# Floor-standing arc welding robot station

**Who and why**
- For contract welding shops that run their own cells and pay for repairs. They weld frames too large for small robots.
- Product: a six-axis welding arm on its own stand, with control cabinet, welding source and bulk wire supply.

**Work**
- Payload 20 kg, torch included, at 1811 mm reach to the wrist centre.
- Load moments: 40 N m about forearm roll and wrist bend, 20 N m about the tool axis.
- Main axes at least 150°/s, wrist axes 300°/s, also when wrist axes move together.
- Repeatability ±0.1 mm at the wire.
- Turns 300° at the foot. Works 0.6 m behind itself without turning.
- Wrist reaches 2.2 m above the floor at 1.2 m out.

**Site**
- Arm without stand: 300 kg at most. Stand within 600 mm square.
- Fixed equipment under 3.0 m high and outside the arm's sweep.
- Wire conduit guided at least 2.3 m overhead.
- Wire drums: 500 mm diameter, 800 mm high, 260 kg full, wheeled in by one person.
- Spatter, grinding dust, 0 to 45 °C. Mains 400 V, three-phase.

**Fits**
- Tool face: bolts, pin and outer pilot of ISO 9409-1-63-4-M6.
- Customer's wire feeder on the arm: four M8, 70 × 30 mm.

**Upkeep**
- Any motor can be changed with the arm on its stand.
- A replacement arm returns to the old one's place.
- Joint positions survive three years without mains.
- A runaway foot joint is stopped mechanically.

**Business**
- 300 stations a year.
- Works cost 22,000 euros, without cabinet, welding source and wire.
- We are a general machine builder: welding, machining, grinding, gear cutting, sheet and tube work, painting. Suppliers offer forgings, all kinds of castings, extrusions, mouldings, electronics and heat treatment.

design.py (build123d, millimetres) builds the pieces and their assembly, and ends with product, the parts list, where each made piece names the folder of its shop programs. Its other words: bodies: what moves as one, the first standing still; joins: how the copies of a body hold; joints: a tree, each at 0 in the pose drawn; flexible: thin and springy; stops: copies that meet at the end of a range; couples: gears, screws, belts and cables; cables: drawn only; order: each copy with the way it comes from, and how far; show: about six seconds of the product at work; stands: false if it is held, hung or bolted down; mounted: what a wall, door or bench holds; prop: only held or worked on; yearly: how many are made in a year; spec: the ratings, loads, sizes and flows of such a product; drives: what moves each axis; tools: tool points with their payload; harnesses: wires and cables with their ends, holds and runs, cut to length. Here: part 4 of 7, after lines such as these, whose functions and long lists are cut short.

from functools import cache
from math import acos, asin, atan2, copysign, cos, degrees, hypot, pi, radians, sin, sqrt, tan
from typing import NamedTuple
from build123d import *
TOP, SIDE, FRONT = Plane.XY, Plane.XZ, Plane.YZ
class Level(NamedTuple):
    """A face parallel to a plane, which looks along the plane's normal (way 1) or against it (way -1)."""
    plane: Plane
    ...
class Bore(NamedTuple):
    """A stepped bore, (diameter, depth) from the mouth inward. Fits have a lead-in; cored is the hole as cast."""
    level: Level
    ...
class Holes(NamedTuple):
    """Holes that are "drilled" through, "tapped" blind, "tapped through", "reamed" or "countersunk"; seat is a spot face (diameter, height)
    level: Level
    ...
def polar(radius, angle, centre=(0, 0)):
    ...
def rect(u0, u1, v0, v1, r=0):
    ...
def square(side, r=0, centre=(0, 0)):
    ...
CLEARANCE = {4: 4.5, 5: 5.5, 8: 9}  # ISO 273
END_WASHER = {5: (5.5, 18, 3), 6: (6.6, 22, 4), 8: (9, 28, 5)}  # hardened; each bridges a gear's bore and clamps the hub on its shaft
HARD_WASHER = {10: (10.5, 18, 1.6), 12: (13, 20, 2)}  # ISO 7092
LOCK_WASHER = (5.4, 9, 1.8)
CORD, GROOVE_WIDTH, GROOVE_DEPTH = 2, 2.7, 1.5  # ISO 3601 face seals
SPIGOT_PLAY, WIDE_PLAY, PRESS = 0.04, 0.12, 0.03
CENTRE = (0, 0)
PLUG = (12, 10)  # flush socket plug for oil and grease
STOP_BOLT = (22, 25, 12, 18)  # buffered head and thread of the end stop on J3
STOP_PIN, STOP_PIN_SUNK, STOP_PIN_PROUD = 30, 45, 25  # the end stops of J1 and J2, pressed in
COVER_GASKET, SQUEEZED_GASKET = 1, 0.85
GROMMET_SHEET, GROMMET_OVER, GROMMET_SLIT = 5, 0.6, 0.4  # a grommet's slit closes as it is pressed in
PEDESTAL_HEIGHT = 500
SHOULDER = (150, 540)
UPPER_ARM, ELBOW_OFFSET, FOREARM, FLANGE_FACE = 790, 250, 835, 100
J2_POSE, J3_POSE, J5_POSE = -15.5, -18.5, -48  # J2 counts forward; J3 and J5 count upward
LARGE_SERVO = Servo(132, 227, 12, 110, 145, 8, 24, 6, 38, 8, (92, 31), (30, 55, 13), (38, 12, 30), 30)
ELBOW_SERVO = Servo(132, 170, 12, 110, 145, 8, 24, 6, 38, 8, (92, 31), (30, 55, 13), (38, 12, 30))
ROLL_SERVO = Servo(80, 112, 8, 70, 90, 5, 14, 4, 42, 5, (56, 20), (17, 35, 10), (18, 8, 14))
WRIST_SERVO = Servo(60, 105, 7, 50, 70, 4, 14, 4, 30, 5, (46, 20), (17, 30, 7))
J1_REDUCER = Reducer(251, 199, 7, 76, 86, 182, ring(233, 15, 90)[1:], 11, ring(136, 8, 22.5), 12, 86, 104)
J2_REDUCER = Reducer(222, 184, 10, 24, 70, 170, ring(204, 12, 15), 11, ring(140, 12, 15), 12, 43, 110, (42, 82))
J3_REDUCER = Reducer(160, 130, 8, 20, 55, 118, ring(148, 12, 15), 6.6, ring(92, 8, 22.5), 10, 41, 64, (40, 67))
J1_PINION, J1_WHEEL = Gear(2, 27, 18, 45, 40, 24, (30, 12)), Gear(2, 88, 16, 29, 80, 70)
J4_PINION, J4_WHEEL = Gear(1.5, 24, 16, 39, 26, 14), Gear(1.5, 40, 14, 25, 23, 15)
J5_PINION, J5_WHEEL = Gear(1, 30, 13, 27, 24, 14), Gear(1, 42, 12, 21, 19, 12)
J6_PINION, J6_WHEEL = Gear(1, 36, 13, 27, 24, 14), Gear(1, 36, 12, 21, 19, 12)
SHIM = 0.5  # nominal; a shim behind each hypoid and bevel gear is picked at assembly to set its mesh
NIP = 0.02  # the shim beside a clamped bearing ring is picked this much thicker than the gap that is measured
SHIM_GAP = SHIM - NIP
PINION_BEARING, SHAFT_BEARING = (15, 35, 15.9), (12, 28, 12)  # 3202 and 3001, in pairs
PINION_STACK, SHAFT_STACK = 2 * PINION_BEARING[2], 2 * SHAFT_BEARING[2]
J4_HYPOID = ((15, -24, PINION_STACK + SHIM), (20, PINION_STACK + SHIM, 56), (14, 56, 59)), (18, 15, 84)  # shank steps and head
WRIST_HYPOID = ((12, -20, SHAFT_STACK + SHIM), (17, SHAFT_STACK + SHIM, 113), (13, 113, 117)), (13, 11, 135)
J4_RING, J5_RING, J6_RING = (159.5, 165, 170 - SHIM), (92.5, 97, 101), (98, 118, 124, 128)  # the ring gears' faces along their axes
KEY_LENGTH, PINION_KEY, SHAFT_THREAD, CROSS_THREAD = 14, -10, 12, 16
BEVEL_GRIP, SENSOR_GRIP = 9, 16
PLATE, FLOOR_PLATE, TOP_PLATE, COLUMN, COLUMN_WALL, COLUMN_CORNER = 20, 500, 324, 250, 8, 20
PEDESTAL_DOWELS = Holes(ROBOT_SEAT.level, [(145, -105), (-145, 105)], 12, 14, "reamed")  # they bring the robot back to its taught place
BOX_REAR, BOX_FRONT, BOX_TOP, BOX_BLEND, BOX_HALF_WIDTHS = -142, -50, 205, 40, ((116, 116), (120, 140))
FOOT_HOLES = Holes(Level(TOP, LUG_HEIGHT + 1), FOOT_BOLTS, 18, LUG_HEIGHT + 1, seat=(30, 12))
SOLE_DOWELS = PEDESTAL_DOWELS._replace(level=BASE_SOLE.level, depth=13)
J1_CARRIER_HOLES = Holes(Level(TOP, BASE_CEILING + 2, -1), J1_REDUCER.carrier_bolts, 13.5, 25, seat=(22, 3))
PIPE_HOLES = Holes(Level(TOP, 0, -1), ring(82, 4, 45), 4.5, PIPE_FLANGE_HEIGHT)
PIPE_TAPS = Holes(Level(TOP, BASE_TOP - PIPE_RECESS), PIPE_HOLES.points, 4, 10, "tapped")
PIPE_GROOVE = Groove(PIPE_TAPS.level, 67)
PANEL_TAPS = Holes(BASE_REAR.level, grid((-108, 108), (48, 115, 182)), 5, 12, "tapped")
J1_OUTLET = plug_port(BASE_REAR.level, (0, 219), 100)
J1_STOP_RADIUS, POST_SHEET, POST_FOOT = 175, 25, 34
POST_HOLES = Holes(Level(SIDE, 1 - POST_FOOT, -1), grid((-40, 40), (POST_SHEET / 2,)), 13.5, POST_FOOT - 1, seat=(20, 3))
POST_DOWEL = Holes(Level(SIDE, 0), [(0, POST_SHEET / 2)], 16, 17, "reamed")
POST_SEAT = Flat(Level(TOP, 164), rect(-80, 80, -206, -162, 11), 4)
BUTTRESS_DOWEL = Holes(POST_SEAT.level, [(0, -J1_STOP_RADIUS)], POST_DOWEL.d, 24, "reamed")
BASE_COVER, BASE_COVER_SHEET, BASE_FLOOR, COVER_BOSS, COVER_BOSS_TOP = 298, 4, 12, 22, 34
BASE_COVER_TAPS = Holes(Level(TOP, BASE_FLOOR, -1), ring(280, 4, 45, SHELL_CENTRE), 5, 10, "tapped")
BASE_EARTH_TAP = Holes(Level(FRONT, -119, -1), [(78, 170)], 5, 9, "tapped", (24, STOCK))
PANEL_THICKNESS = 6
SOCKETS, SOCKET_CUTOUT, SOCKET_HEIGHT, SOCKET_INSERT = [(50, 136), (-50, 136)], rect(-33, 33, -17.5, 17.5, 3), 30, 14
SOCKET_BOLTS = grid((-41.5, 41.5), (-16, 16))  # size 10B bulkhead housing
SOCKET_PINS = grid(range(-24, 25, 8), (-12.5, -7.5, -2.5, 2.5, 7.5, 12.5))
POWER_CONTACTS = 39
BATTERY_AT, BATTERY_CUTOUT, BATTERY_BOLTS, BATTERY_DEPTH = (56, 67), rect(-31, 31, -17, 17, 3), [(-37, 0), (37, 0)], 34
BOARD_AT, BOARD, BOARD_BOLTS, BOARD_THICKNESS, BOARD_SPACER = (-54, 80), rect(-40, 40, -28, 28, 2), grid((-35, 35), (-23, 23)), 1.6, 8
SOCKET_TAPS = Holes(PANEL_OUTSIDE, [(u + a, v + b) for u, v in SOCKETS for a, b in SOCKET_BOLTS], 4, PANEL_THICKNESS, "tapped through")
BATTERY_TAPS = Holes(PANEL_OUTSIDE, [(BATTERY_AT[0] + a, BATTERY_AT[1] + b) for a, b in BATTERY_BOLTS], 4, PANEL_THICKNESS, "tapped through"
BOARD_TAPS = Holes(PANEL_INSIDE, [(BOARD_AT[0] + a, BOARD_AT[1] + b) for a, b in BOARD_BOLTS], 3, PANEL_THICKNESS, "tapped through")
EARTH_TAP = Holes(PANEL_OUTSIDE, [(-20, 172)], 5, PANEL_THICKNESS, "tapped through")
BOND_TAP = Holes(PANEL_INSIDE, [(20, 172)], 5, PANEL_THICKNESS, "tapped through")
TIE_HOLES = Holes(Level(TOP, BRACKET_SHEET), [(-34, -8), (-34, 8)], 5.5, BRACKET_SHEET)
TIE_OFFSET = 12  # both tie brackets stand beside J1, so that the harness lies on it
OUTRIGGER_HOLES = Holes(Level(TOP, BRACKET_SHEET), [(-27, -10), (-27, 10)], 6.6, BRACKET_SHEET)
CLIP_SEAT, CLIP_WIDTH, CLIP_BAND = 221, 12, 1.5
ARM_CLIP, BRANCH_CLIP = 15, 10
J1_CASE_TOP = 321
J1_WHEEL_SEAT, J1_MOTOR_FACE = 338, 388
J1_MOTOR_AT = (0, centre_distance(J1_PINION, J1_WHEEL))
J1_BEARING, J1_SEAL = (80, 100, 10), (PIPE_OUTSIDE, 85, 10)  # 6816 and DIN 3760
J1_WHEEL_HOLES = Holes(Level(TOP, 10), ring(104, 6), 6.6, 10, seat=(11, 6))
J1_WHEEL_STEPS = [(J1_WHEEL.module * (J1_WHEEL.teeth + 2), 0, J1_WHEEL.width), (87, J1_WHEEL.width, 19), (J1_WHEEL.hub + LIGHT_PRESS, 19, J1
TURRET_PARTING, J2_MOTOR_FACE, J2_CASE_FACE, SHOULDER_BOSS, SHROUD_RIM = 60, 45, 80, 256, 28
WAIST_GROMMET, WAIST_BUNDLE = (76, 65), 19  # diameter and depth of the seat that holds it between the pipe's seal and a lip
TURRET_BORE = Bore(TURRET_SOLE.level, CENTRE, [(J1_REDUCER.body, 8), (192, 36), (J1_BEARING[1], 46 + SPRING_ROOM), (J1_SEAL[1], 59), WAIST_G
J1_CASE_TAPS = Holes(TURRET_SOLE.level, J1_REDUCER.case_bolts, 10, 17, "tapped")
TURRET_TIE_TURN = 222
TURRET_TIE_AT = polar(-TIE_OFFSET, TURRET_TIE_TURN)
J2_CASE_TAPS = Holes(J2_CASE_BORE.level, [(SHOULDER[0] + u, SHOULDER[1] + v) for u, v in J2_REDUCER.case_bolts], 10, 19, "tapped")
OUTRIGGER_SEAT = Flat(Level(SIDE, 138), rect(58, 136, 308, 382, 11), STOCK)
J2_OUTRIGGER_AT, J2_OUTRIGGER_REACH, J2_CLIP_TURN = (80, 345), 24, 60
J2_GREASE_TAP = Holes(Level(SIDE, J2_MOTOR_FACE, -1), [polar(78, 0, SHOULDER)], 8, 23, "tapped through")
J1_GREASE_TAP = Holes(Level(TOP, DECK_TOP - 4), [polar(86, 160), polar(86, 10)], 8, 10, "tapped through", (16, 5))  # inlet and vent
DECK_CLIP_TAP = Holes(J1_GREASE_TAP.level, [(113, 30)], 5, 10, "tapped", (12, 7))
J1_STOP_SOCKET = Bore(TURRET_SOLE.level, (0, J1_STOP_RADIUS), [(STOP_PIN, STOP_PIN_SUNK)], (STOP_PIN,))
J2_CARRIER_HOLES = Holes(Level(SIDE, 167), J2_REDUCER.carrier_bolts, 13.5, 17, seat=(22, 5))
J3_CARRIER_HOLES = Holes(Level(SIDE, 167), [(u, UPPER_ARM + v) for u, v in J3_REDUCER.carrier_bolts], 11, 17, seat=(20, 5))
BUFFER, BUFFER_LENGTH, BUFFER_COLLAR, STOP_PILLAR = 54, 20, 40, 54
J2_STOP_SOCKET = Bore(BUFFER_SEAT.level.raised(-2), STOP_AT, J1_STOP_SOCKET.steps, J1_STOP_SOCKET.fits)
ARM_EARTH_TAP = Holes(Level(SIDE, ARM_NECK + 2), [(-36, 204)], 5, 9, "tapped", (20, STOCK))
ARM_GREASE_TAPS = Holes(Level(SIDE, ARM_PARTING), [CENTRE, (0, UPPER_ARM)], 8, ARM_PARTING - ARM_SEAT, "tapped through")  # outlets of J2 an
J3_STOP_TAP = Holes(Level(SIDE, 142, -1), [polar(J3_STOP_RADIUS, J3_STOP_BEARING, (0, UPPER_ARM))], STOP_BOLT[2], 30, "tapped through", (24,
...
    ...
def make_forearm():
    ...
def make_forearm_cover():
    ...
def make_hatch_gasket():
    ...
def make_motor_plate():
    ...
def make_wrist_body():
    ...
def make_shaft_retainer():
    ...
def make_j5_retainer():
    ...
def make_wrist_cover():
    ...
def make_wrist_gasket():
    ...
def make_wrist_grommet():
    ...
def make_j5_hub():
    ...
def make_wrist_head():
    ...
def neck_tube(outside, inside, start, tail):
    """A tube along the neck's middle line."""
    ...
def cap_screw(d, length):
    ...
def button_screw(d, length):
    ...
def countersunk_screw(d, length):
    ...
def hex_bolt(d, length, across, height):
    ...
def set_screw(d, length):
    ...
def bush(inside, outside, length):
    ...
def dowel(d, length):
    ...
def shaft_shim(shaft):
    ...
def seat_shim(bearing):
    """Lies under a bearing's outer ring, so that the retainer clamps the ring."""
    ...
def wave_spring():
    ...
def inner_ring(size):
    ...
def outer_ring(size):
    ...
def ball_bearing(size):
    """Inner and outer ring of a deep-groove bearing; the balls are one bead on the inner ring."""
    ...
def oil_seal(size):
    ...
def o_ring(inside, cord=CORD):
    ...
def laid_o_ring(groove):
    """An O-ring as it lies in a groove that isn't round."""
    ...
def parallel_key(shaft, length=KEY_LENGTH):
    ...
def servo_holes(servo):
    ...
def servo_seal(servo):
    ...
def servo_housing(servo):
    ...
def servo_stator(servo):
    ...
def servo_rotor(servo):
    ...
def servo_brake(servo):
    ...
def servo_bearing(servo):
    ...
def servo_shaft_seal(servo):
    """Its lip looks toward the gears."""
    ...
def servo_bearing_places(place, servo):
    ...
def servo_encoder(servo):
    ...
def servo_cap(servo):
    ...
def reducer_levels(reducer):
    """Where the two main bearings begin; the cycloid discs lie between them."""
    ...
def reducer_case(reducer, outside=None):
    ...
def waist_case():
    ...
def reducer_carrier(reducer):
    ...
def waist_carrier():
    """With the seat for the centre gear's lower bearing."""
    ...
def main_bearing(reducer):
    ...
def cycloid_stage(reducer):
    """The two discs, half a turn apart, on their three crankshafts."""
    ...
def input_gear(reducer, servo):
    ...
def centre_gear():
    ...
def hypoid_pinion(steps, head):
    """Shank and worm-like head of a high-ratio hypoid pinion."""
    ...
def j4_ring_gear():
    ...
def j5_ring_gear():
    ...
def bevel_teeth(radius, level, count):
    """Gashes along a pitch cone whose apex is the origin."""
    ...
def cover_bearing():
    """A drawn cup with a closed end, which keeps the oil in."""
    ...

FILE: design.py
def bevel_wheel():
    d, back = TOOL_FLANGE[0][0] + SPIGOT_PLAY, TOOL_FLANGE[0][2] - SHIM
    with BuildPart() as wheel:
        add(revolved([(d, 30.1), (74, 30.1), (90, 36.5), (86, 42), (80, 42), (80, back), (d, back)]))
        bevel_teeth(45, 36.5, 35)
        drill(Holes(BEVEL_TAPS.level.raised(BEVEL_GRIP), BEVEL_TAPS.points, 4.5, BEVEL_GRIP, seat=(7.4, 20)))
        cut_slots(gear_slots(BEVEL_DOWELS))
    return wheel.part


# ---- Other bought units
@cache
def bulkhead_socket(pins):
    """With pins for the motors' supply, or with sockets for the signals, so that neither plug fits the other."""
    with BuildPart() as socket:
        pad(TOP, rect(-47, 47, -22, 22, 4), -4, 0)
        pad(TOP, rect(-36.5, 36.5, -21.5, 21.5, 4), -SOCKET_HEIGHT, -4)
        pad(TOP, rect(-33, 33, -18, 18, 3), -SOCKET_HEIGHT, -16, Mode.SUBTRACT)
        pad(TOP, inset(SOCKET_CUTOUT, 0.5), 0, SOCKET_INSERT)
        for side in (1, -1):
            pad(TOP, rect(-26, 26, side * 21, side * 28, 2), -SOCKET_HEIGHT - 14, -14)  # locking levers
        if pins:
            for pin in SOCKET_PINS[:POWER_CONTACTS]:
                disc(2.5, -25, -16, centre=pin)
        else:
            pierce(SOCKET_PINS, 2.5, -16, -8)
        pierce(SOCKET_BOLTS, 4.5, -4, 0)
    return socket.part


def battery_box():
    with BuildPart() as box:
        pad(TOP, rect(-43, 43, -22, 22, 4), -4, 0)
        add(drafted(TOP, rect(-31, 31, -21, 21, 5), -16, -4, -4, (2, 0)))
        pad(TOP, inset(BATTERY_CUTOUT, 0.5), 0, BATTERY_DEPTH)
        pierce(BATTERY_BOLTS, 4.5, -4, 0)
    return box.part


def stop_buffer():
    with BuildPart() as buffer:
        add(revolved([(STOP_PIN - 1, 0), (BUFFER, 0), (BUFFER, BUFFER_LENGTH, 3), (BUFFER_COLLAR, BUFFER_LENGTH), (BUFFER_COLLAR, STOP_PIN_PROUD - 1), (STOP_PIN - 1, STOP_PIN_PROUD - 1)]))
    return buffer.part


@cache
def stop_bolt():
    head, height, thread, length = STOP_BOLT
    with BuildPart() as bolt:
        turn([(thread, -length, 0), (head, 0, height)], lead_in=1)
        hexagon(10, height - 8, height, Mode.SUBTRACT)
    return bolt.part


def notch_grommet():
    """Slit, and laid round the harness; the cover's wall slides in between its two lips."""
    (left, bottom, _), _, (right, top, _), _ = NOTCH_GROMMET
    with BuildPart() as grommet:
        pad(FRONT, inset(NOTCH_GROMMET, -GROMMET_OVER / 2), *NOTCH_WALL)
        for face, side in zip(NOTCH_WALL, (-1, 1)):
            pad(FRONT, rect(left - 3, right + 3, bottom, top), *sorted((face, face + 1.5 * side)))
        disc(BRANCH_CLIP, NOTCH_WALL[0] - 2, NOTCH_WALL[1] + 2, FRONT, NOTCH_BUNDLE, Mode.SUBTRACT)
    return grommet.part


def slip_ring():
    d, start, end = SLIP_ROTOR
    with BuildPart() as capsule:
        turn(SLIP_RING)
        disc(d + SPIGOT_PLAY, start - 0.1, end, mode=Mode.SUBTRACT)
        pierce(SLIP_RING_TAPS.points, CLEARANCE[SLIP_RING_TAPS.d], *SLIP_RING[0][1:])
    return capsule.part

def shock_sensor():
    start = FLANGE_FACE + INSULATOR_SHEET
    folds = [corner for z in (123, 130, 137) for corner in ((76, z), (82, z + 2), (82, z + 4), (76, z + 6))]
    with BuildPart() as sensor:
        add(revolved([(0, start), (76, start), *folds, (44, 143), (44, SENSOR_FACE), (0, SENSOR_FACE)]))
        drill(Holes(TOOL_TAPS.level.raised(SENSOR_GRIP), TOOL_TAPS.points, INSULATOR_HOLES.d, SENSOR_GRIP, seat=(11, 40)))
        # A pilot and a dowel hole on each face
        bore(Bore(Level(TOP, start, -1), CENTRE, [(PASSAGE, TOOL_SPIGOT + 1)], (PASSAGE,)))
        turn([(BRACKET_PILOT.steps[0][0] - SPIGOT_PLAY, SENSOR_FACE - 1, SENSOR_FACE + TOOL_SPIGOT)])
        pierce(TOOL_DOWEL.points, TOOL_DOWEL.d, start, start + 7)
        pierce(BRACKET_DOWEL.points, BRACKET_DOWEL.d, SENSOR_FACE - 7, SENSOR_FACE)
        pierce(BRACKET_HOLES.points, 5, SENSOR_FACE - 14, SENSOR_FACE)
    return sensor.part


def neck_sleeve():
    return neck_tube(NECK + 2 * NECK_SLEEVE, NECK - PRESS, TORCH_BODY[0][2], NECK_TAIL)


def neck_liner():
    d, flats, length = LINER_NIPPLE
    coil = neck_tube(LINER, LINER_BORE, LINER_START + length, NECK_TAIL + CONTACT_TIP[0][1])
    with BuildPart() as liner:
        add(revolved([(5, LINER_START), (d, LINER_START), (d, LINER_START + length), (LINER_BORE, LINER_START + length), (LINER_BORE, LINER_START + 5)]))
        pad(TOP, rect(-d, d, -flats / 2, flats / 2), LINER_START, LINER_START + length, Mode.INTERSECT)
        add(coil)
    return liner.part


def gas_diffuser():
    with BuildPart() as diffuser:
        turn(DIFFUSER)
        disc(DIFFUSER_BORE, DIFFUSER[0][1], DIFFUSER[-1][2], mode=Mode.SUBTRACT)
        drill(GAS_WAY, TIP_TAP, *GAS_PORTS)
        spanner_flats(DIFFUSER_FLATS, DIFFUSER[-1][2] - 9, DIFFUSER[-1][2])
    return diffuser.part


def nozzle_seat():
    """Tightened against the neck with a spanner, so that it stays when the nozzle is unscrewed by hand."""
    with BuildPart() as seat:
        turn(NOZZLE_SEAT)
        disc(DIFFUSER[1][0], 0, NOZZLE_SEAT[-1][2], mode=Mode.SUBTRACT)
        spanner_flats(SEAT_FLATS, *NOZZLE_SEAT[0][1:])
    return seat.part


def contact_tip():
    with BuildPart() as tip:
        turn(CONTACT_TIP)
        disc(TIP_BORE, CONTACT_TIP[0][1], CONTACT_TIP[-1][2], mode=Mode.SUBTRACT)
    return tip.part


def tube_cap():
    with BuildPart() as cap:
        turn([(UPPER_MAST - 2 * UPPER_MAST_WALL + 0.08, -12, 0), (UPPER_MAST, 0, 2)])
        disc(UPPER_MAST - 3 * UPPER_MAST_WALL, -12, 0, mode=Mode.SUBTRACT)
    return cap.part


@cache
def castor_fork():
    axle = CASTOR_WHEEL / 2
    with BuildPart() as fork:
        pad(TOP, rect(-44, 44, -32, 32, 5), CASTOR_HEIGHT - 4, CASTOR_HEIGHT)
        for start in (-17, 14):
            pad(SIDE, [(-27, CASTOR_HEIGHT - 2), (-21, axle - 22, 21), (21, axle - 22, 21), (27, CASTOR_HEIGHT - 2)], start, start + 3)
        add(revolved([(0, -20), (30, -20), (30, -16), (12, -16), (12, 16), (30, 16), (30, 20), (0, 20)], SIDE, (0, axle)))
        pad(SIDE, rect(18, 94, CASTOR_WHEEL + 3, CASTOR_WHEEL + 8, 2), -16, 16)  # brake pedal
        pierce(CASTOR_BOLTS, 6.6, CASTOR_HEIGHT - 4, CASTOR_HEIGHT)
    return fork.part


@cache
def castor_wheel():
    with BuildPart() as wheel:
        add(revolved([(12.1, -13.8), (CASTOR_WHEEL, -13.8, 5), (CASTOR_WHEEL, 13.8, 5), (12.1, 13.8)], SIDE, (0, CASTOR_WHEEL / 2)))
    return wheel.part


def wire_drum():
    with BuildPart() as drum:
        disc(DRUM, 0, DRUM_HEIGHT)
        turn([(300, 12, 500), (DRUM - 10, 500, DRUM_HEIGHT)], 0, 0, Mode.SUBTRACT)  # the eye of the coil and the room above it
    return drum.part


def drum_hood():
    with BuildPart() as hood:
        add(revolved([(DRUM - 10.4, -20), (DRUM - 10.4, 0), (DRUM, 0), (DRUM, 2), (HOOD_TOP, HOOD_HEIGHT), (6, HOOD_HEIGHT), (6, HOOD_HEIGHT - 4),
                      (HOOD_TOP - 3, HOOD_HEIGHT - 4), (DRUM - 17, 9), (DRUM - 17, -20)]))
    return hood.part


def cabinet():
    half = CABINET_WIDTH / 2
    with BuildPart() as case:
        pad(SIDE, CABINET, -half, half)
        fillet([e for e in case.edges() if abs(e.center().Y) > half - 1 and e.center().X > -60], 22)
        pad(FRONT, rect(26 - half, half - 26, 30, 815, 6), -1, 2)  # door
        pad(CONSOLE, rect(40 - half, half - 40, 25, 262, 8), -1, 14)  # operator panel
        pad(CONSOLE, rect(-60, 60, 112, 118), 13, PENDANT[1])  # the pendant's hook
    return case.part


def main_switch():
    with BuildPart() as switch:
        pad(FRONT, square(92, 4, (180, 470)), 2, 6)
        add(drafted(FRONT, rect(164, 196, 430, 510, 6), 6, 43, 6, (0, 3)))
    return switch.part


def stop_button():
    with BuildPart() as button:
        add(revolved([(0, 14), (30, 14), (30, 20), (18, 20), (18, 32), (38, 32), (38, 45, 6), (0, 45)], CONSOLE, (190, 223)))
    return button.part


def pendant():
    length, back, front = PENDANT
    with BuildPart() as case:
        add(drafted(CONSOLE, [(-70, -length / 2, 20), (70, -length / 2, 20), (74, -20, 30), (100, 5, 20), (100, length / 2, 20), (-100, length / 2, 20), (-100, 5, 20), (-74, -20, 30)], back, front, back, (5, 5)))
        pad(CONSOLE, rect(-72, 72, 40, 122, 3), front - 2, front, Mode.SUBTRACT)  # screen
        pad(CONSOLE, rect(-54, 54, -118, -6, 3), front - 1, front, Mode.SUBTRACT)  # keypad
        add(revolved([(0, front - 1), (20, front - 1), (20, front + 8), (32, front + 8), (32, front + 18, 4), (0, front + 18)], CONSOLE, (70, 18)))
    return case.part


def transformer():
    depth, width, height = TRANSFORMER
    with BuildPart() as case:
        pad(TOP, rect(-depth, 0, 0, width, 21), 10, height)
        pad(TOP, inset(rect(-depth, 0, 0, width, 21), 1.5), 0, 10)
        pad(TOP, rect(-depth - 22, -depth, 60, width - 60, 3), 0, 74)  # terminal box
    return case.part


def welder():
    depth, width, height = WELDER
    with BuildPart() as case:
        pad(FRONT, rect(-width, 0, 0, height - 65, 12), 50, depth)
        for y in (0, width - 2):
            pad(SIDE, rect(56, depth - 20, 18, height - 88, 3), y, y + 2, Mode.SUBTRACT)  # side panels, set in between tray and lid
        add(drafted(FRONT, rect(-width - 5, 5, 0, height, 30), 8, 54, 54, (22, 0)))  # front bezel with its handle
        pad(FRONT, rect(40 - width, -40, height - 60, height - 28, 10), 0, 54, Mode.SUBTRACT)
        for z in range(20, 240, 22):
            pad(FRONT, rect(30 - width, -30, z, z + 12), 0, 12)  # louvres
    return case.part


# ---- Places
def on(frame, plane, level, centre=CENTRE, way=1, turn=0):
    """A place on a link: at that level of a plane, with z along its normal or against it, and turned about z."""
    return frame * Level(plane, level, way).frame(*centre).location * Rot(0, 0, turn)


def seats(frame, holes, grip=0):
    """Where the heads of screws bear: grip above their holes' level."""
    return [frame * holes.level.raised(grip).frame(*point).location for point in holes.points]


def along(place, *levels):
    return [place * Pos(0, 0, z) for z in levels]


def bearing_of(start, end):
    return degrees(atan2(end[1] - start[1], end[0] - start[0]))


FLIP, IN_GROOVE = Rot(180, 0, 0), Pos(0, 0, CORD / 2 - GROOVE_DEPTH)
FLOOR = Pos(0, 0, 0)
BASE = Pos(0, 0, PEDESTAL_HEIGHT)
ARM = BASE * Pos(SHOULDER[0], 0, SHOULDER[1]) * Rot(0, J2_POSE, 0)
ELBOW = ARM * Pos(0, 0, UPPER_ARM) * Rot(0, -J3_POSE, 0)
ROLL = ELBOW * Pos(0, 0, ELBOW_OFFSET)
WRIST = ROLL * Pos(FOREARM, 0, 0)
HEAD = WRIST * Rot(0, -J5_POSE, 0)
ON_J4, ON_J5, ON_J6 = on(ROLL, FRONT, 0), on(HEAD, SIDE, 0), on(HEAD, FRONT, 0)
ON_PANEL = on(BASE, FRONT, BOX_REAR - SQUEEZED_GASKET - PANEL_THICKNESS)
ON_POST = on(BASE, SIDE, J1_STOP_RADIUS - POST_SHEET / 2, (0, POST_SEAT.level.z))
AT_STOP_PIN = [link * socket.level.frame(*socket.centre).location for link, socket in ((BASE, J1_STOP_SOCKET), (ARM, J2_STOP_SOCKET))]
ON_NOSE, ON_REAR_COVER = along(ON_J4, GEARBOX_FRONT, GEARBOX_REAR)
ON_MOTOR_PLATE = ON_J4 * Pos(0, 0, FOREARM_END)
ON_WRIST_COVER = on(WRIST, SIDE, WRIST_COVER_FACE + GASKET)
ON_SLIP_PLATE = ON_J6 * Pos(0, 0, HEAD_PARTING - SLIP_PLATE_SHEET)
ON_TORCH = ON_J6 * Pos(0, TORCH_OFFSET, 0)
ON_NOZZLE = ON_TORCH * NECK_END
AT_REDUCER = {1: on(BASE, TOP, J1_CASE_TOP, way=-1, turn=180), 2: on(BASE, SIDE, J2_CASE_FACE, SHOULDER), 3: on(ELBOW, SIDE, J3_CASE_FACE, turn=15)}
AT_CARRIER = {1: AT_REDUCER[1], 2: on(ARM, SIDE, J2_CASE_FACE), 3: on(ARM, SIDE, J3_CASE_FACE, (0, UPPER_ARM))}
AT_MOTOR = {1: on(BASE, TOP, J1_MOTOR_FACE, J1_MOTOR_AT, -1, 180), 2: on(BASE, SIDE, J2_MOTOR_FACE, SHOULDER, turn=180), 3: on(ELBOW, SIDE, J3_MOTOR_FACE, turn=180),
            4: on(ELBOW, TOP, SHELF_UNDER, J4_MOTOR_AT), 5: on(ROLL, FRONT, FOREARM_END, J5_MOTOR_AT, turn=-90), 6: on(ROLL, FRONT, FOREARM_END, J6_MOTOR_AT, turn=-90)}
SERVO = {1: LARGE_SERVO, 2: LARGE_SERVO, 3: ELBOW_SERVO, 4: ROLL_SERVO, 5: WRIST_SERVO, 6: WRIST_SERVO}
# Each pinion has a tooth, and each wheel a gap, on the line between their centres
AT_ROTOR = {axis: AT_MOTOR[axis] * Rot(0, 0, angle) for axis, angle in ((1, -90), (2, 0), (3, 0), (4, 90), (5, 90 + bearing_of(J5_MOTOR_AT, J5_SHAFT_AT)), (6, 90 + bearing_of(J6_MOTOR_AT, J6_SHAFT_AT)))}
AT_PINION = {axis: AT_ROTOR[axis] * Pos(0, 0, servo.shoulder) for axis, servo in SERVO.items()}
AT_WHEEL = {1: on(BASE, TOP, J1_WHEEL_SEAT, turn=90 + 180 / J1_WHEEL.teeth), 4: on(ELBOW, TOP, SPUR_CEILING, J4_PINION_AT, -1, 90 + 180 / J4_WHEEL.teeth),
            5: on(WRIST, FRONT, SPUR_FLOOR.z, J5_SHAFT_AT, -1, 180 / J5_WHEEL.teeth - bearing_of(J5_SHAFT_AT, J5_MOTOR_AT)),
            6: on(WRIST, FRONT, SPUR_FLOOR.z, J6_SHAFT_AT, -1, 180 / J6_WHEEL.teeth - bearing_of(J6_SHAFT_AT, J6_MOTOR_AT))}
AT_SHAFT = {axis: AT_WHEEL[axis] * FLIP for axis in (4, 5, 6)}
AT_EARTH = seats(ON_PANEL, EARTH_TAP) + seats(ON_PANEL, BOND_TAP) + seats(BASE, BASE_EARTH_TAP) + seats(ARM, ARM_EARTH_TAP)
AT_TIE = [on(BASE, TOP, BASE_FLOOR, (TIE_OFFSET, 0), turn=180), on(BASE, TOP, J1_MOTOR_FACE, TURRET_TIE_AT, turn=TURRET_TIE_TURN)]
AT_OUTRIGGER = [on(BASE, SIDE, OUTRIGGER_SEAT.level.z, J2_OUTRIGGER_AT, turn=180), on(ELBOW, SIDE, J3_OUTRIGGER_SEAT.level.z, J3_OUTRIGGER_AT, turn=90)]
AT_ARM_CLIP = [on(BASE, SIDE, CLIP_SEAT, polar(J2_OUTRIGGER_REACH, 180, J2_OUTRIGGER_AT), turn=J2_CLIP_TURN), *(on(ARM, SIDE, CLIP_SEAT, tap.points[0], turn=90) for tap in ARM_CLIP_TAPS),
               on(ELBOW, SIDE, CLIP_SEAT, polar(J3_OUTRIGGER_REACH, 90, J3_OUTRIGGER_AT), turn=J3_CLIP_TURN)]
AT_BRANCH_CLIP = [on(ELBOW, FRONT, GEARBOX_REAR - PILLAR, PILLAR_TAP.points[0], -1, 180), on(ROLL, SIDE, FOREARM_CLIP_TAP.level.z + FOREARM_CLIP_TAP.depth, FOREARM_CLIP_TAP.points[0]),
                  on(BASE, TOP, DECK_CLIP_TAP.level.z + PILLAR, DECK_CLIP_TAP.points[0], turn=90)]
MAST, TROLLEY, CONTROLLER = (Pos(*at) for at in (MAST_AT, DRUM_AT, CABINET_AT))
ON_JIB = MAST * Pos(0, 0, JIB_LEVEL)
ON_HANGER = on(ON_JIB, SIDE, -HANGER_SHEET / 2, (HANGER_AT, 0))
AT_COLLAR = along(MAST, SLEEVE_SPAN[0] - THRUST_WASHER - COLLAR_HEIGHT, SLEEVE_SPAN[1] + 0.3)
AT_STOP = [ON_JIB * Pos(x, 0, -JIB / 2 - STOP_SHEET) for x in JIB_STOPS]
AT_ROLLER = [ON_HANGER * Pos(*axle, z) for axle in HANGER_AXLES for z in (-2 - HANGER_WHEEL[2], HANGER_SHEET + 2)]


if __name__ == "__main__":
    assembly = Compound(children=[
        # Pedestal and base
        FLOOR * make_floor_plate(),  # Floor plate-1
        FLOOR * make_column(),  # Column-1
        BASE * Pos(0, 0, -PLATE) * make_top_plate(),  # Top plate-1
        *[at * dowel(PEDESTAL_DOWELS.d, 26) for at in seats(BASE, SOLE_DOWELS, -12)],  # Foot dowel
        BASE * make_base(),  # Base-1
        *[at * cap_screw(16, 35) for at in seats(BASE, FOOT_HOLES)],  # Foot bolt
        on(BASE, TOP, PIPE_TAPS.level.z) * make_cable_pipe(),  # Cable pipe-1
        *[at * cap_screw(4, 12) for at in seats(BASE, PIPE_TAPS, PIPE_HOLES.depth)],  # Pipe screw
        on(BASE, TOP, BASE_FLOOR - BASE_COVER_SHEET) * make_base_cover(),  # Base cover-1
        *[at * button_screw(5, 12) for at in seats(BASE, BASE_COVER_TAPS, BASE_COVER_SHEET)],  # Base cover screw
        on(BASE, FRONT, BOX_REAR - COVER_GASKET) * make_panel_gasket(),  # Panel gasket-1
        ON_PANEL * make_connector_plate(),  # Connector plate-1
        *[at * cap_screw(5, 16) for at in seats(BASE, PANEL_TAPS, SQUEEZED_GASKET + PANEL_THICKNESS)],  # Panel screw
        ON_PANEL * Pos(*SOCKETS[0]) * bulkhead_socket(pins=True),  # Power socket-1
        ON_PANEL * Pos(*SOCKETS[1]) * bulkhead_socket(pins=False),  # Signal socket-1
        *[at * cap_screw(4, 8) for at in seats(ON_PANEL, SOCKET_TAPS, 4)],  # Socket screw
        ON_PANEL * Pos(*BATTERY_AT) * battery_box(),  # Battery box-1
        *[at * cap_screw(4, 8) for at in seats(ON_PANEL, BATTERY_TAPS, 4)],  # Battery box screw
        *[at * bush(*LOCK_WASHER) for at in AT_EARTH],  # Earth washer
        *[at * Pos(0, 0, LOCK_WASHER[2]) * cap_screw(5, 8) for at in AT_EARTH],  # Earth screw
        *[at * bush(3.2, 6, BOARD_SPACER) for at in seats(ON_PANEL, BOARD_TAPS)],  # Board spacer
        ON_PANEL * Pos(*BOARD_AT, PANEL_THICKNESS + BOARD_SPACER) * make_encoder_board(),  # Encoder board-1
        *[at * cap_screw(3, 14) for at in seats(ON_PANEL, BOARD_TAPS, BOARD_SPACER + BOARD_THICKNESS)],  # Board screw
        AT_TIE[0] * make_tie_bracket(),  # Tie bracket-1
        *[at * cap_screw(5, 12) for at in seats(AT_TIE[0], TIE_HOLES)],  # Base tie screw
        BASE * PIPE_GROOVE.level.frame().location * IN_GROOVE * o_ring(PIPE_GROOVE.inside),  # Pipe O ring-1
        ON_POST * make_stop_post(),  # Stop post-1
        *[at * cap_screw(12, 60) for at in seats(ON_POST, POST_HOLES)],  # Post screw
        seats(BASE, BUTTRESS_DOWEL, -BUTTRESS_DOWEL.depth)[0] * dowel(POST_DOWEL.d, 40),  # Post dowel-1
        seats(BASE, J1_OUTLET[0])[0] * set_screw(*PLUG),  # J1 outlet plug-1
        # J1
        AT_REDUCER[1] * waist_case(),  # J1 reducer case-1
        *[at * main_bearing(J1_REDUCER) for at in along(AT_REDUCER[1], *reducer_levels(J1_REDUCER))],  # J1 main bearing
        AT_REDUCER[1] * FLIP * IN_GROOVE * o_ring(J1_REDUCER.body + 2),  # J1 case O ring-1
        *[at * cap_screw(10, 90) for at in seats(BASE, J1_CASE_TAPS, J1_REDUCER.flange)],  # J1 case screw
        AT_CARRIER[1] * waist_carrier(),  # J1 reducer carrier-1
        AT_CARRIER[1] * cycloid_stage(J1_REDUCER),  # J1 cycloid stage-1
        AT_CARRIER[1] * Pos(0, 0, J1_REDUCER.length) * IN_GROOVE * o_ring(J1_REDUCER.seal),  # J1 carrier O ring-1
        *[at * cap_screw(12, 45) for at in seats(BASE, J1_CARRIER_HOLES)],  # J1 carrier screw
        AT_WHEEL[1] * centre_gear(),  # J1 centre gear-1
        AT_WHEEL[1] * make_j1_wheel(),  # J1 wheel-1
        *[at * cap_screw(6, 18) for at in seats(AT_WHEEL[1], J1_WHEEL_HOLES)],  # J1 wheel screw
        AT_WHEEL[1] * Pos(0, 0, J1_WHEEL_STEPS[-1][1]) * ball_bearing(J1_BEARING)[0],  # J1 wheel bearing inner-1
        AT_WHEEL[1] * Pos(0, 0, J1_WHEEL_STEPS[-1][1]) * ball_bearing(J1_BEARING)[1],  # J1 wheel bearing outer-1
        on(BASE, TOP, J1_WHEEL_SEAT + J1_WHEEL.length) * wave_spring(),  # J1 bearing spring-1
        AT_CARRIER[1] * Pos(0, 0, -J1_REDUCER.spigot) * ball_bearing(J1_BEARING)[0],  # J1 gear bearing inner-1
        AT_CARRIER[1] * Pos(0, 0, -J1_REDUCER.spigot) * ball_bearing(J1_BEARING)[1],  # J1 gear bearing outer-1
        BASE * make_turret(),  # Turret-1
        AT_STOP_PIN[0] * make_stop_pin(),  # Stop pin-1
        on(BASE, TOP, J1_CASE_TOP + WAIST_GROMMET[1] - GROMMET_SHEET) * make_waist_grommet(),  # Waist grommet-1
        on(BASE, TOP, J1_CASE_TOP + TURRET_BORE.steps[3][1], way=-1) * oil_seal(J1_SEAL),  # J1 pipe seal-1
        *[at * cap_screw(8, 10) for at in seats(BASE, J1_GREASE_TAP) + seats(BASE, J2_GREASE_TAP)],  # Grease plug
        AT_TIE[1] * make_tie_bracket(),  # Tie bracket-2
        *[at * cap_screw(5, 12) for at in seats(AT_TIE[1], TIE_HOLES)],  # Turret tie screw
        AT_OUTRIGGER[0] * make_shoulder_outrigger(),  # Shoulder outrigger-1
        *[at * cap_screw(6, 16) for at in seats(AT_OUTRIGGER[0], OUTRIGGER_HOLES)],  # Shoulder outrigger screw
        AT_MOTOR[1] * servo_housing(SERVO[1]),  # J1 motor-1
        AT_MOTOR[1] * servo_stator(SERVO[1]),  # J1 stator-1
        AT_MOTOR[1] * servo_brake(SERVO[1]),  # J1 brake-1
        AT_MOTOR[1] * servo_encoder(SERVO[1]),  # J1 encoder-1
        AT_MOTOR[1] * servo_cap(SERVO[1]),  # J1 encoder cap-1
        *[at * servo_bearing(SERVO[1]) for at in servo_bearing_places(AT_MOTOR[1], SERVO[1])],  # J1 motor bearing
        AT_MOTOR[1] * servo_shaft_seal(SERVO[1]),  # J1 motor seal-1
        AT_ROTOR[1] * servo_rotor(SERVO[1]),  # J1 rotor-1
        AT_MOTOR[1] * IN_GROOVE * o_ring(servo_seal(SERVO[1])),  # J1 motor O ring-1
        *[at * cap_screw(8, 25) for at in seats(AT_MOTOR[1], servo_holes(SERVO[1]))],  # J1 motor screw
        AT_PINION[1] * make_j1_pinion(),  # J1 pinion-1
        AT_PINION[1] * Pos(0, 0, J1_PINION.length - J1_PINION.recess[1]) * bush(*END_WASHER[8]),  # J1 pinion washer-1
        AT_PINION[1] * Pos(0, 0, J1_PINION.length - J1_PINION.recess[1] + END_WASHER[8][2]) * cap_screw(8, 20),  # J1 pinion screw-1
        # J2 and the upper arm
        AT_REDUCER[2] * reducer_case(J2_REDUCER),  # J2 reducer case-1
        *[at * main_bearing(J2_REDUCER) for at in along(AT_REDUCER[2], *reducer_levels(J2_REDUCER))],  # J2 main bearing
        AT_REDUCER[2] * FLIP * IN_GROOVE * o_ring(J2_REDUCER.body + 2),  # J2 case O ring-1
        *[at * cap_screw(10, 40) for at in seats(BASE, J2_CASE_TAPS, J2_REDUCER.flange)],  # J2 case screw
        AT_CARRIER[2] * reducer_carrier(J2_REDUCER),  # J2 reducer carrier-1
        AT_CARRIER[2] * cycloid_stage(J2_REDUCER),  # J2 cycloid stage-1
        AT_CARRIER[2] * Pos(0, 0, J2_REDUCER.length) * IN_GROOVE * o_ring(J2_REDUCER.seal),  # J2 carrier O ring-1
        *[at * bush(*HARD_WASHER[12]) for at in seats(ARM, J2_CARRIER_HOLES)],  # J2 carrier washer
        *[at * cap_screw(12, 35) for at in seats(ARM, J2_CARRIER_HOLES, HARD_WASHER[12][2])],  # J2 carrier screw
        AT_MOTOR[2] * servo_housing(SERVO[2]),  # J2 motor-1
        AT_MOTOR[2] * servo_stator(SERVO[2]),  # J2 stator-1
        AT_MOTOR[2] * servo_brake(SERVO[2]),  # J2 brake-1
        AT_MOTOR[2] * servo_encoder(SERVO[2]),  # J2 encoder-1
        AT_MOTOR[2] * servo_cap(SERVO[2]),  # J2 encoder cap-1
        *[at * servo_bearing(SERVO[2]) for at in servo_bearing_places(AT_MOTOR[2], SERVO[2])],  # J2 motor bearing
        AT_MOTOR[2] * servo_shaft_seal(SERVO[2]),  # J2 motor seal-1
        AT_ROTOR[2] * servo_rotor(SERVO[2]),  # J2 rotor-1
        AT_MOTOR[2] * IN_GROOVE * o_ring(servo_seal(SERVO[2])),  # J2 motor O ring-1
        *[at * cap_screw(8, 25) for at in seats(AT_MOTOR[2], servo_holes(SERVO[2]))],  # J2 motor screw
        AT_PINION[2] * input_gear(J2_REDUCER, SERVO[2]),  # J2 input gear-1
        AT_PINION[2] * Pos(0, 0, J2_REDUCER.gear[1]) * cap_screw(8, 65),  # J2 draw bolt-1
        ARM * make_upper_arm(),  # Upper arm-1
        AT_STOP_PIN[1] * make_stop_pin(),  # Stop pin-2
        AT_STOP_PIN[1] * stop_buffer(),  # Stop buffer-1

        seats(ARM, J3_STOP_TAP)[0] * stop_bolt(),  # Stop bolt-1
        *[at * button_screw(8, 10) for at in seats(ARM, ARM_GREASE_TAPS)],  # Arm plug
        # J3 and the elbow
        AT_REDUCER[3] * reducer_case(J3_REDUCER),  # J3 reducer case-1
        *[at * main_bearing(J3_REDUCER) for at in along(AT_REDUCER[3], *reducer_levels(J3_REDUCER))],  # J3 main bearing
        AT_REDUCER[3] * FLIP * IN_GROOVE * o_ring(J3_REDUCER.body + 2),  # J3 case O ring-1
        on(ELBOW, SIDE, J3_CASE_FACE + J3_REDUCER.flange) * make_stop_ring(),  # Stop ring-1
        *[at * cap_screw(6, 45) for at in seats(ELBOW, J3_CASE_TAPS, J3_REDUCER.flange + STOP_RING_SHEET)],  # J3 case screw
        AT_CARRIER[3] * reducer_carrier(J3_REDUCER),  # J3 reducer carrier-1
        AT_CARRIER[3] * cycloid_stage(J3_REDUCER),  # J3 cycloid stage-1
        AT_CARRIER[3] * Pos(0, 0, J3_REDUCER.length) * IN_GROOVE * o_ring(J3_REDUCER.seal),  # J3 carrier O ring-1
        *[at * bush(*HARD_WASHER[10]) for at in seats(ARM, J3_CARRIER_HOLES)],  # J3 carrier washer
        *[at * cap_screw(10, 35) for at in seats(ARM, J3_CARRIER_HOLES, HARD_WASHER[10][2])],  # J3 carrier screw
        AT_MOTOR[3] * servo_housing(SERVO[3]),  # J3 motor-1
        AT_MOTOR[3] * servo_stator(SERVO[3]),  # J3 stator-1
        AT_MOTOR[3] * servo_brake(SERVO[3]),  # J3 brake-1
        AT_MOTOR[3] * servo_encoder(SERVO[3]),  # J3 encoder-1
        AT_MOTOR[3] * servo_cap(SERVO[3]),  # J3 encoder cap-1
        *[at * servo_bearing(SERVO[3]) for at in servo_bearing_places(AT_MOTOR[3], SERVO[3])],  # J3 motor bearing
        AT_MOTOR[3] * servo_shaft_seal(SERVO[3]),  # J3 motor seal-1
        AT_ROTOR[3] * servo_rotor(SERVO[3]),  # J3 rotor-1
        AT_MOTOR[3] * IN_GROOVE * o_ring(servo_seal(SERVO[3])),  # J3 motor O ring-1
        *[at * cap_screw(8, 25) for at in seats(AT_MOTOR[3], servo_holes(SERVO[3]))],  # J3 motor screw
        AT_PINION[3] * input_gear(J3_REDUCER, SERVO[3]),  # J3 input gear-1
        AT_PINION[3] * Pos(0, 0, J3_REDUCER.gear[1]) * cap_screw(8, 50),  # J3 draw bolt-1
        ELBOW * make_elbow_housing(),  # Elbow housing-1
        seats(ELBOW, J3_INLET[0])[0] * set_screw(*PLUG),  # J3 inlet plug-1
        ELBOW * make_motor_cover(),  # Motor cover-1
        ELBOW * Pos(0, GUIDE_AT, 0) * make_hose_guide(),  # Hose guide-1
        on(ELBOW, SIDE, ELBOW_WEB[0] - STAY_SHEET) * make_cover_stay(),  # Cover stay-1
        *[at * bush(5.3, 10, 1) for at in seats(ELBOW, STAY_HOLES)],  # Stay washer
        *[at * cap_screw(5, 25) for at in seats(ELBOW, STAY_HOLES, 1)],  # Stay screw
        *[at * button_screw(4, 10) for at in seats(ELBOW, MOTOR_COVER_HOLES)],  # Motor cover screw
        AT_OUTRIGGER[1] * make_elbow_outrigger(),  # Elbow outrigger-1
        *[at * cap_screw(6, 20) for at in seats(AT_OUTRIGGER[1], OUTRIGGER_HOLES)],  # Elbow outrigger screw
        # J4
        ELBOW * make_gearbox(),  # Gearbox-1
        *[at * cap_screw(8, 55) for at in seats(ELBOW, GEARBOX_HOLES)],  # Gearbox screw
        *[at * bush(0, 6, 16) for at in seats(ELBOW, SHELF_DOWELS, -SHELF_DOWELS.depth)],  # Gearbox dowel
        seats(ELBOW, GAUGE_TAP)[0] * hex_bolt(12, 12, 18, 5),  # J4 oil gauge-1
        seats(ELBOW, FILLER_TAP)[0] * button_screw(10, 12),  # J4 filler plug-1
        seats(ELBOW, DRAIN_TAP)[0] * hex_bolt(12, 12, 18, 5),  # J4 drain plug-1
        ELBOW * laid_o_ring(SUMP_GROOVE),  # Sump O ring-1
        ON_NOSE * make_gearbox_nose(),  # Gearbox nose-1
        ON_NOSE * NOSE_GROOVE.level.frame().location * IN_GROOVE * o_ring(NOSE_GROOVE.inside),  # Nose O ring-1
        *[at * cap_screw(6, 65) for at in seats(ELBOW, NOSE_HOLES)],  # Nose screw
        ON_NOSE * Pos(0, 0, J4_RETAINER_TAPS.level.z - J4_RETAINER_SHEET) * make_spindle_retainer(),  # Spindle retainer-1
        *[at * cap_screw(5, 16) for at in seats(ON_NOSE, J4_RETAINER_TAPS, J4_RETAINER_SHEET)],  # Spindle retainer screw
        ON_J4 * Pos(0, 0, GEARBOX_FRONT - GEARBOX_BORE.steps[1][1]) * oil_seal(J4_REAR_SEAL),  # J4 rear seal-1
        ON_J4 * Pos(0, 0, NOSE_FRONT) * FLIP * oil_seal(J4_FRONT_SEAL),  # J4 front seal-1
        ON_REAR_COVER * make_gearbox_cover(),  # Gearbox cover-1
        *[at * cap_screw(5, 50) for at in seats(ON_REAR_COVER, REAR_COVER_HOLES)],  # Gearbox cover screw
        ON_REAR_COVER * notch_grommet(),  # Gearbox grommet-1
        on(ELBOW, TOP, SPUR_CEILING - PINION_RETAINER_SHEET, J4_PINION_AT) * make_pinion_retainer(),  # Pinion retainer-1
        *[at * button_screw(5, 16) for at in seats(ELBOW, PINION_RETAINER_TAPS, PINION_RETAINER_SHEET)],  # Pinion retainer screw
        AT_MOTOR[4] * servo_housing(SERVO[4]),  # J4 motor-1
        AT_MOTOR[4] * servo_stator(SERVO[4]),  # J4 stator-1
        AT_MOTOR[4] * servo_brake(SERVO[4]),  # J4 brake-1
        AT_MOTOR[4] * servo_encoder(SERVO[4]),  # J4 encoder-1
        AT_MOTOR[4] * servo_cap(SERVO[4]),  # J4 encoder cap-1
        *[at * servo_bearing(SERVO[4]) for at in servo_bearing_places(AT_MOTOR[4], SERVO[4])],  # J4 motor bearing
        AT_MOTOR[4] * servo_shaft_seal(SERVO[4]),  # J4 motor seal-1
        AT_ROTOR[4] * servo_rotor(SERVO[4]),  # J4 rotor-1
        AT_MOTOR[4] * IN_GROOVE * o_ring(servo_seal(SERVO[4])),  # J4 motor O ring-1
        *[at * cap_screw(5, 16) for at in seats(AT_MOTOR[4], servo_holes(SERVO[4]))],  # J4 motor screw
        AT_PINION[4] * make_j4_pinion(),  # J4 pinion-1
        AT_PINION[4] * Pos(0, 0, J4_PINION.length) * bush(*END_WASHER[5]),  # J4 pinion washer-1
        AT_PINION[4] * Pos(0, 0, J4_PINION.length + END_WASHER[5][2]) * cap_screw(5, 12),  # J4 pinion screw-1
        AT_WHEEL[4] * make_j4_wheel(),  # J4 wheel-1
        AT_WHEEL[4] * Pos(0, 0, J4_WHEEL.length) * bush(*END_WASHER[5]),  # J4 wheel washer-1
        AT_WHEEL[4] * Pos(0, 0, J4_WHEEL.length + END_WASHER[5][2]) * cap_screw(5, 12),  # J4 wheel screw-1
        AT_SHAFT[4] * hypoid_pinion(*J4_HYPOID),  # J4 hypoid pinion-1
        AT_SHAFT[4] * Pos(0, 0, PINION_STACK) * shaft_shim(PINION_BEARING[0]),  # J4 shaft shim-1
        AT_SHAFT[4] * Pos(0, 0, PINION_STACK - NIP) * seat_shim(PINION_BEARING),  # J4 seat shim-1
        AT_SHAFT[4] * Pos(0, 0, PINION_KEY) * parallel_key(J4_WHEEL.bore),  # J4 wheel key-1
        *[at * inner_ring(PINION_BEARING) for at in along(AT_SHAFT[4], 0, PINION_BEARING[2])],  # J4 shaft bearing inner
        *[at * outer_ring(PINION_BEARING) for at in along(AT_SHAFT[4], 0, PINION_BEARING[2])],  # J4 shaft bearing outer
        *[at * inner_ring(J4_BEARING) for at in along(ON_J4, J4_BEARING_SEAT, J4_BEARING_SEAT + J4_BEARING[2])],  # J4 bearing inner
        *[at * outer_ring(J4_BEARING) for at in along(ON_J4, J4_BEARING_SEAT, J4_BEARING_SEAT + J4_BEARING[2])],  # J4 bearing outer
        ON_J4 * Pos(0, 0, SPINDLE[-1][1]) * make_j4_inner_shim(),  # J4 inner shim-1
        ON_NOSE * Pos(0, 0, NOSE_INSIDE[1][2] - SHIM) * make_j4_outer_shim(),  # J4 outer shim-1
        ON_J4 * make_spindle(),  # Spindle-1
        ON_J4 * j4_ring_gear(),  # J4 ring gear-1
        *[at * cap_screw(5, 12) for at in seats(ON_J4, J4_RING_TAPS, J4_RING_TAPS.level.z - J4_RING[1])],  # J4 ring screw
        ON_J4 * Pos(0, 0, J4_RING[2]) * make_j4_ring_shim(),  # J4 ring shim-1
        # Forearm and wrist
        ROLL * make_forearm(),  # Forearm-1
        ROLL * FOREARM_GROOVE.level.frame().location * IN_GROOVE * o_ring(FOREARM_GROOVE.inside),  # Forearm O ring-1
        ON_J4 * Pos(0, 0, FOREARM_NECK + FOREARM_JOURNAL - WEAR_SLEEVE[2]) * bush(*WEAR_SLEEVE),  # Wear sleeve-1
        *[at * cap_screw(6, 60) for at in seats(ON_J4, SPINDLE_HOLES)],  # Forearm screw
        on(ROLL, SIDE, HATCH_SEAT.level.z) * make_hatch_gasket(),  # Hatch gasket-1
        on(ROLL, SIDE, HATCH_SEAT.level.z + SQUEEZED_GASKET) * make_forearm_cover(),  # Forearm cover-1
        *[at * button_screw(4, 10) for at in seats(ROLL, HATCH_TAPS, SQUEEZED_GASKET + HATCH_SHEET)],  # Forearm cover screw
        ON_MOTOR_PLATE * make_motor_plate(),  # Motor plate-1
        *[at * cap_screw(5, 20) for at in seats(WRIST, PLATE_TAPS, MOTOR_PLATE)],  # Motor plate screw
        WRIST * make_wrist_body(),  # Wrist body-1
        WRIST * laid_o_ring(WRIST_GROOVE),  # Wrist O ring-1
        *[at * cap_screw(8, 40) for at in seats(ROLL, WRIST_HOLES)],  # Wrist screw
        *[at * bush(0, 6, 24) for at in seats(WRIST, BODY_DOWELS, -BODY_DOWELS.depth)],  # Wrist dowel
        on(WRIST, FRONT, SPUR_FLOOR.z - SHAFT_RETAINER_SHEET) * make_shaft_retainer(),  # Shaft retainer-1
        *[at * cap_screw(5, 12) for at in seats(WRIST, SHAFT_RETAINER_TAPS, SHAFT_RETAINER_HOLES.depth)],  # Shaft retainer screw
        on(WRIST, SIDE, WRIST_COVER_FACE) * make_wrist_gasket(),  # Wrist gasket-1
        ON_WRIST_COVER * make_wrist_cover(),  # Wrist cover-1
        ON_WRIST_COVER * Pos(0, 0, COVER_STEPS[0][1]) * cover_bearing(),  # Cover bearing-1
        *[at * button_screw(4, 12) for at in seats(WRIST, WRIST_COVER_TAPS, GASKET + WRIST_COVER_SHEET)],  # Wrist cover screw
        seats(WRIST, WRIST_GAUGE_TAP)[0] * hex_bolt(12, 12, 18, 5),  # Wrist oil gauge-1
        seats(WRIST, WRIST_FILLER)[0] * set_screw(*PLUG),  # Wrist plug-1
        on(WRIST, FRONT, WRIST_GROMMET_AT) * make_wrist_grommet(),  # Wrist grommet-1
        # J5
        AT_MOTOR[5] * servo_housing(SERVO[5]),  # J5 motor-1
        AT_MOTOR[5] * servo_stator(SERVO[5]),  # J5 stator-1
        AT_MOTOR[5] * servo_brake(SERVO[5]),  # J5 brake-1
        AT_MOTOR[5] * servo_encoder(SERVO[5]),  # J5 encoder-1
        AT_MOTOR[5] * servo_cap(SERVO[5]),  # J5 encoder cap-1
        *[at * servo_bearing(SERVO[5]) for at in servo_bearing_places(AT_MOTOR[5], SERVO[5])],  # J5 motor bearing
        AT_MOTOR[5] * servo_shaft_seal(SERVO[5]),  # J5 motor seal-1
        AT_ROTOR[5] * servo_rotor(SERVO[5]),  # J5 rotor-1
        AT_MOTOR[5] * IN_GROOVE * o_ring(servo_seal(SERVO[5])),  # J5 motor O ring-1
        *[at * cap_screw(4, 12) for at in seats(AT_MOTOR[5], servo_holes(SERVO[5]))],  # J5 motor screw
        AT_PINION[5] * make_j5_pinion(),  # J5 pinion-1
        AT_PINION[5] * Pos(0, 0, J5_PINION.length) * bush(*END_WASHER[5]),  # J5 pinion washer-1
        AT_PINION[5] * Pos(0, 0, J5_PINION.length + END_WASHER[5][2]) * cap_screw(5, 12),  # J5 pinion screw-1
        AT_WHEEL[5] * make_j5_wheel(),  # J5 wheel-1
        AT_WHEEL[5] * Pos(0, 0, J5_WHEEL.length) * bush(*END_WASHER[5]),  # J5 wheel washer-1
        AT_WHEEL[5] * Pos(0, 0, J5_WHEEL.length + END_WASHER[5][2]) * cap_screw(5, 12),  # J5 wheel screw-1
        AT_SHAFT[5] * hypoid_pinion(*WRIST_HYPOID),  # J5 hypoid pinion-1
        AT_SHAFT[5] * Pos(0, 0, SHAFT_STACK) * shaft_shim(SHAFT_BEARING[0]),  # J5 shaft shim-1
        AT_SHAFT[5] * Pos(0, 0, SHAFT_STACK - NIP) * seat_shim(SHAFT_BEARING),  # J5 seat shim-1
        AT_SHAFT[5] * Pos(0, 0, PINION_KEY) * parallel_key(J5_WHEEL.bore),  # J5 wheel key-1
        *[at * inner_ring(SHAFT_BEARING) for at in along(AT_SHAFT[5], 0, SHAFT_BEARING[2])],  # J5 shaft bearing inner
        *[at * outer_ring(SHAFT_BEARING) for at in along(AT_SHAFT[5], 0, SHAFT_BEARING[2])],  # J5 shaft bearing outer
        on(WRIST, FRONT, NEEDLE_SEAT, J5_SHAFT_AT, -1) * bush(NEEDLE_BEARING[0] + 0.04, *NEEDLE_BEARING[1:]),  # J5 needle bearing-1
        ON_J5 * Pos(0, 0, WRIST_COVER_FACE - WRIST_BORE.steps[2][1]) * oil_seal(J5_SEAL),  # J5 seal-1
        on(WRIST, SIDE, J5_BEARING_SEAT - SHIM_GAP) * seat_shim(J5_BEARING),  # J5 outer shim-1
        on(WRIST, SIDE, J5_BEARING_SEAT) * outer_ring(J5_BEARING),  # J5 bearing outer-1
        on(WRIST, SIDE, J5_BEARING_TOP) * make_j5_retainer(),  # J5 retainer-1
        *[at * countersunk_screw(4, 12) for at in seats(WRIST, J5_BEARING_TAPS, J5_RETAINER_SHEET)],  # J5 bearing screw
        ON_J5 * Pos(0, 0, J5_BEARING_SEAT) * inner_ring(J5_BEARING),  # J5 bearing inner-1
        ON_J5 * Pos(0, 0, J5_BEARING_TOP - NIP) * bush(J5_BEARING[0] + 0.1, 62, SHIM),  # J5 inner shim-1
        ON_J5 * make_j5_hub(),  # J5 hub-1
        ON_J5 * HUB_GROOVE.level.frame().location * IN_GROOVE * o_ring(HUB_GROOVE.inside),  # Hub O ring-1
        ON_J5 * Pos(0, 0, J5_HUB[-1][2]) * make_j5_ring_shim(),  # J5 ring shim-1
        ON_J5 * j5_ring_gear(),  # J5 ring gear-1
        *[at * cap_screw(5, 16) for at in seats(ON_J5, J5_RING_TAPS, J5_RING[1] - J5_HUB[-1][2])],  # J5 ring screw
        *[at * dowel(J5_RING_DOWELS.d, 14) for at in seats(ON_J5, J5_RING_DOWELS, -J5_RING_DOWELS.depth)],  # J5 ring dowel
        HEAD * make_wrist_head(),  # Wrist head-1
        *[at * cap_screw(6, 30) for at in seats(HEAD, HEAD_HOLES)],  # Head screw
        seats(HEAD, HEAD_FILLER)[0] * set_screw(*PLUG),  # Head plug-1
        # J6
        AT_MOTOR[6] * servo_housing(SERVO[6]),  # J6 motor-1
        AT_MOTOR[6] * servo_stator(SERVO[6]),  # J6 stator-1
        AT_MOTOR[6] * servo_brake(SERVO[6]),  # J6 brake-1
        AT_MOTOR[6] * servo_encoder(SERVO[6]),  # J6 encoder-1
        AT_MOTOR[6] * servo_cap(SERVO[6]),  # J6 encoder cap-1
        *[at * servo_bearing(SERVO[6]) for at in servo_bearing_places(AT_MOTOR[6], SERVO[6])],  # J6 motor bearing
        AT_MOTOR[6] * servo_shaft_seal(SERVO[6]),  # J6 motor seal-1
        AT_ROTOR[6] * servo_rotor(SERVO[6]),  # J6 rotor-1
        AT_MOTOR[6] * IN_GROOVE * o_ring(servo_seal(SERVO[6])),  # J6 motor O ring-1
        *[at * cap_screw(4, 12) for at in seats(AT_MOTOR[6], servo_holes(SERVO[6]))],  # J6 motor screw
        AT_PINION[6] * make_j6_pinion(),  # J6 pinion-1
        AT_PINION[6] * Pos(0, 0, J6_PINION.length) * bush(*END_WASHER[5]),  # J6 pinion washer-1
        AT_PINION[6] * Pos(0, 0, J6_PINION.length + END_WASHER[5][2]) * cap_screw(5, 12),  # J6 pinion screw-1
        AT_WHEEL[6] * make_j6_wheel(),  # J6 wheel-1
        AT_WHEEL[6] * Pos(0, 0, J6_WHEEL.length) * bush(*END_WASHER[5]),  # J6 wheel washer-1
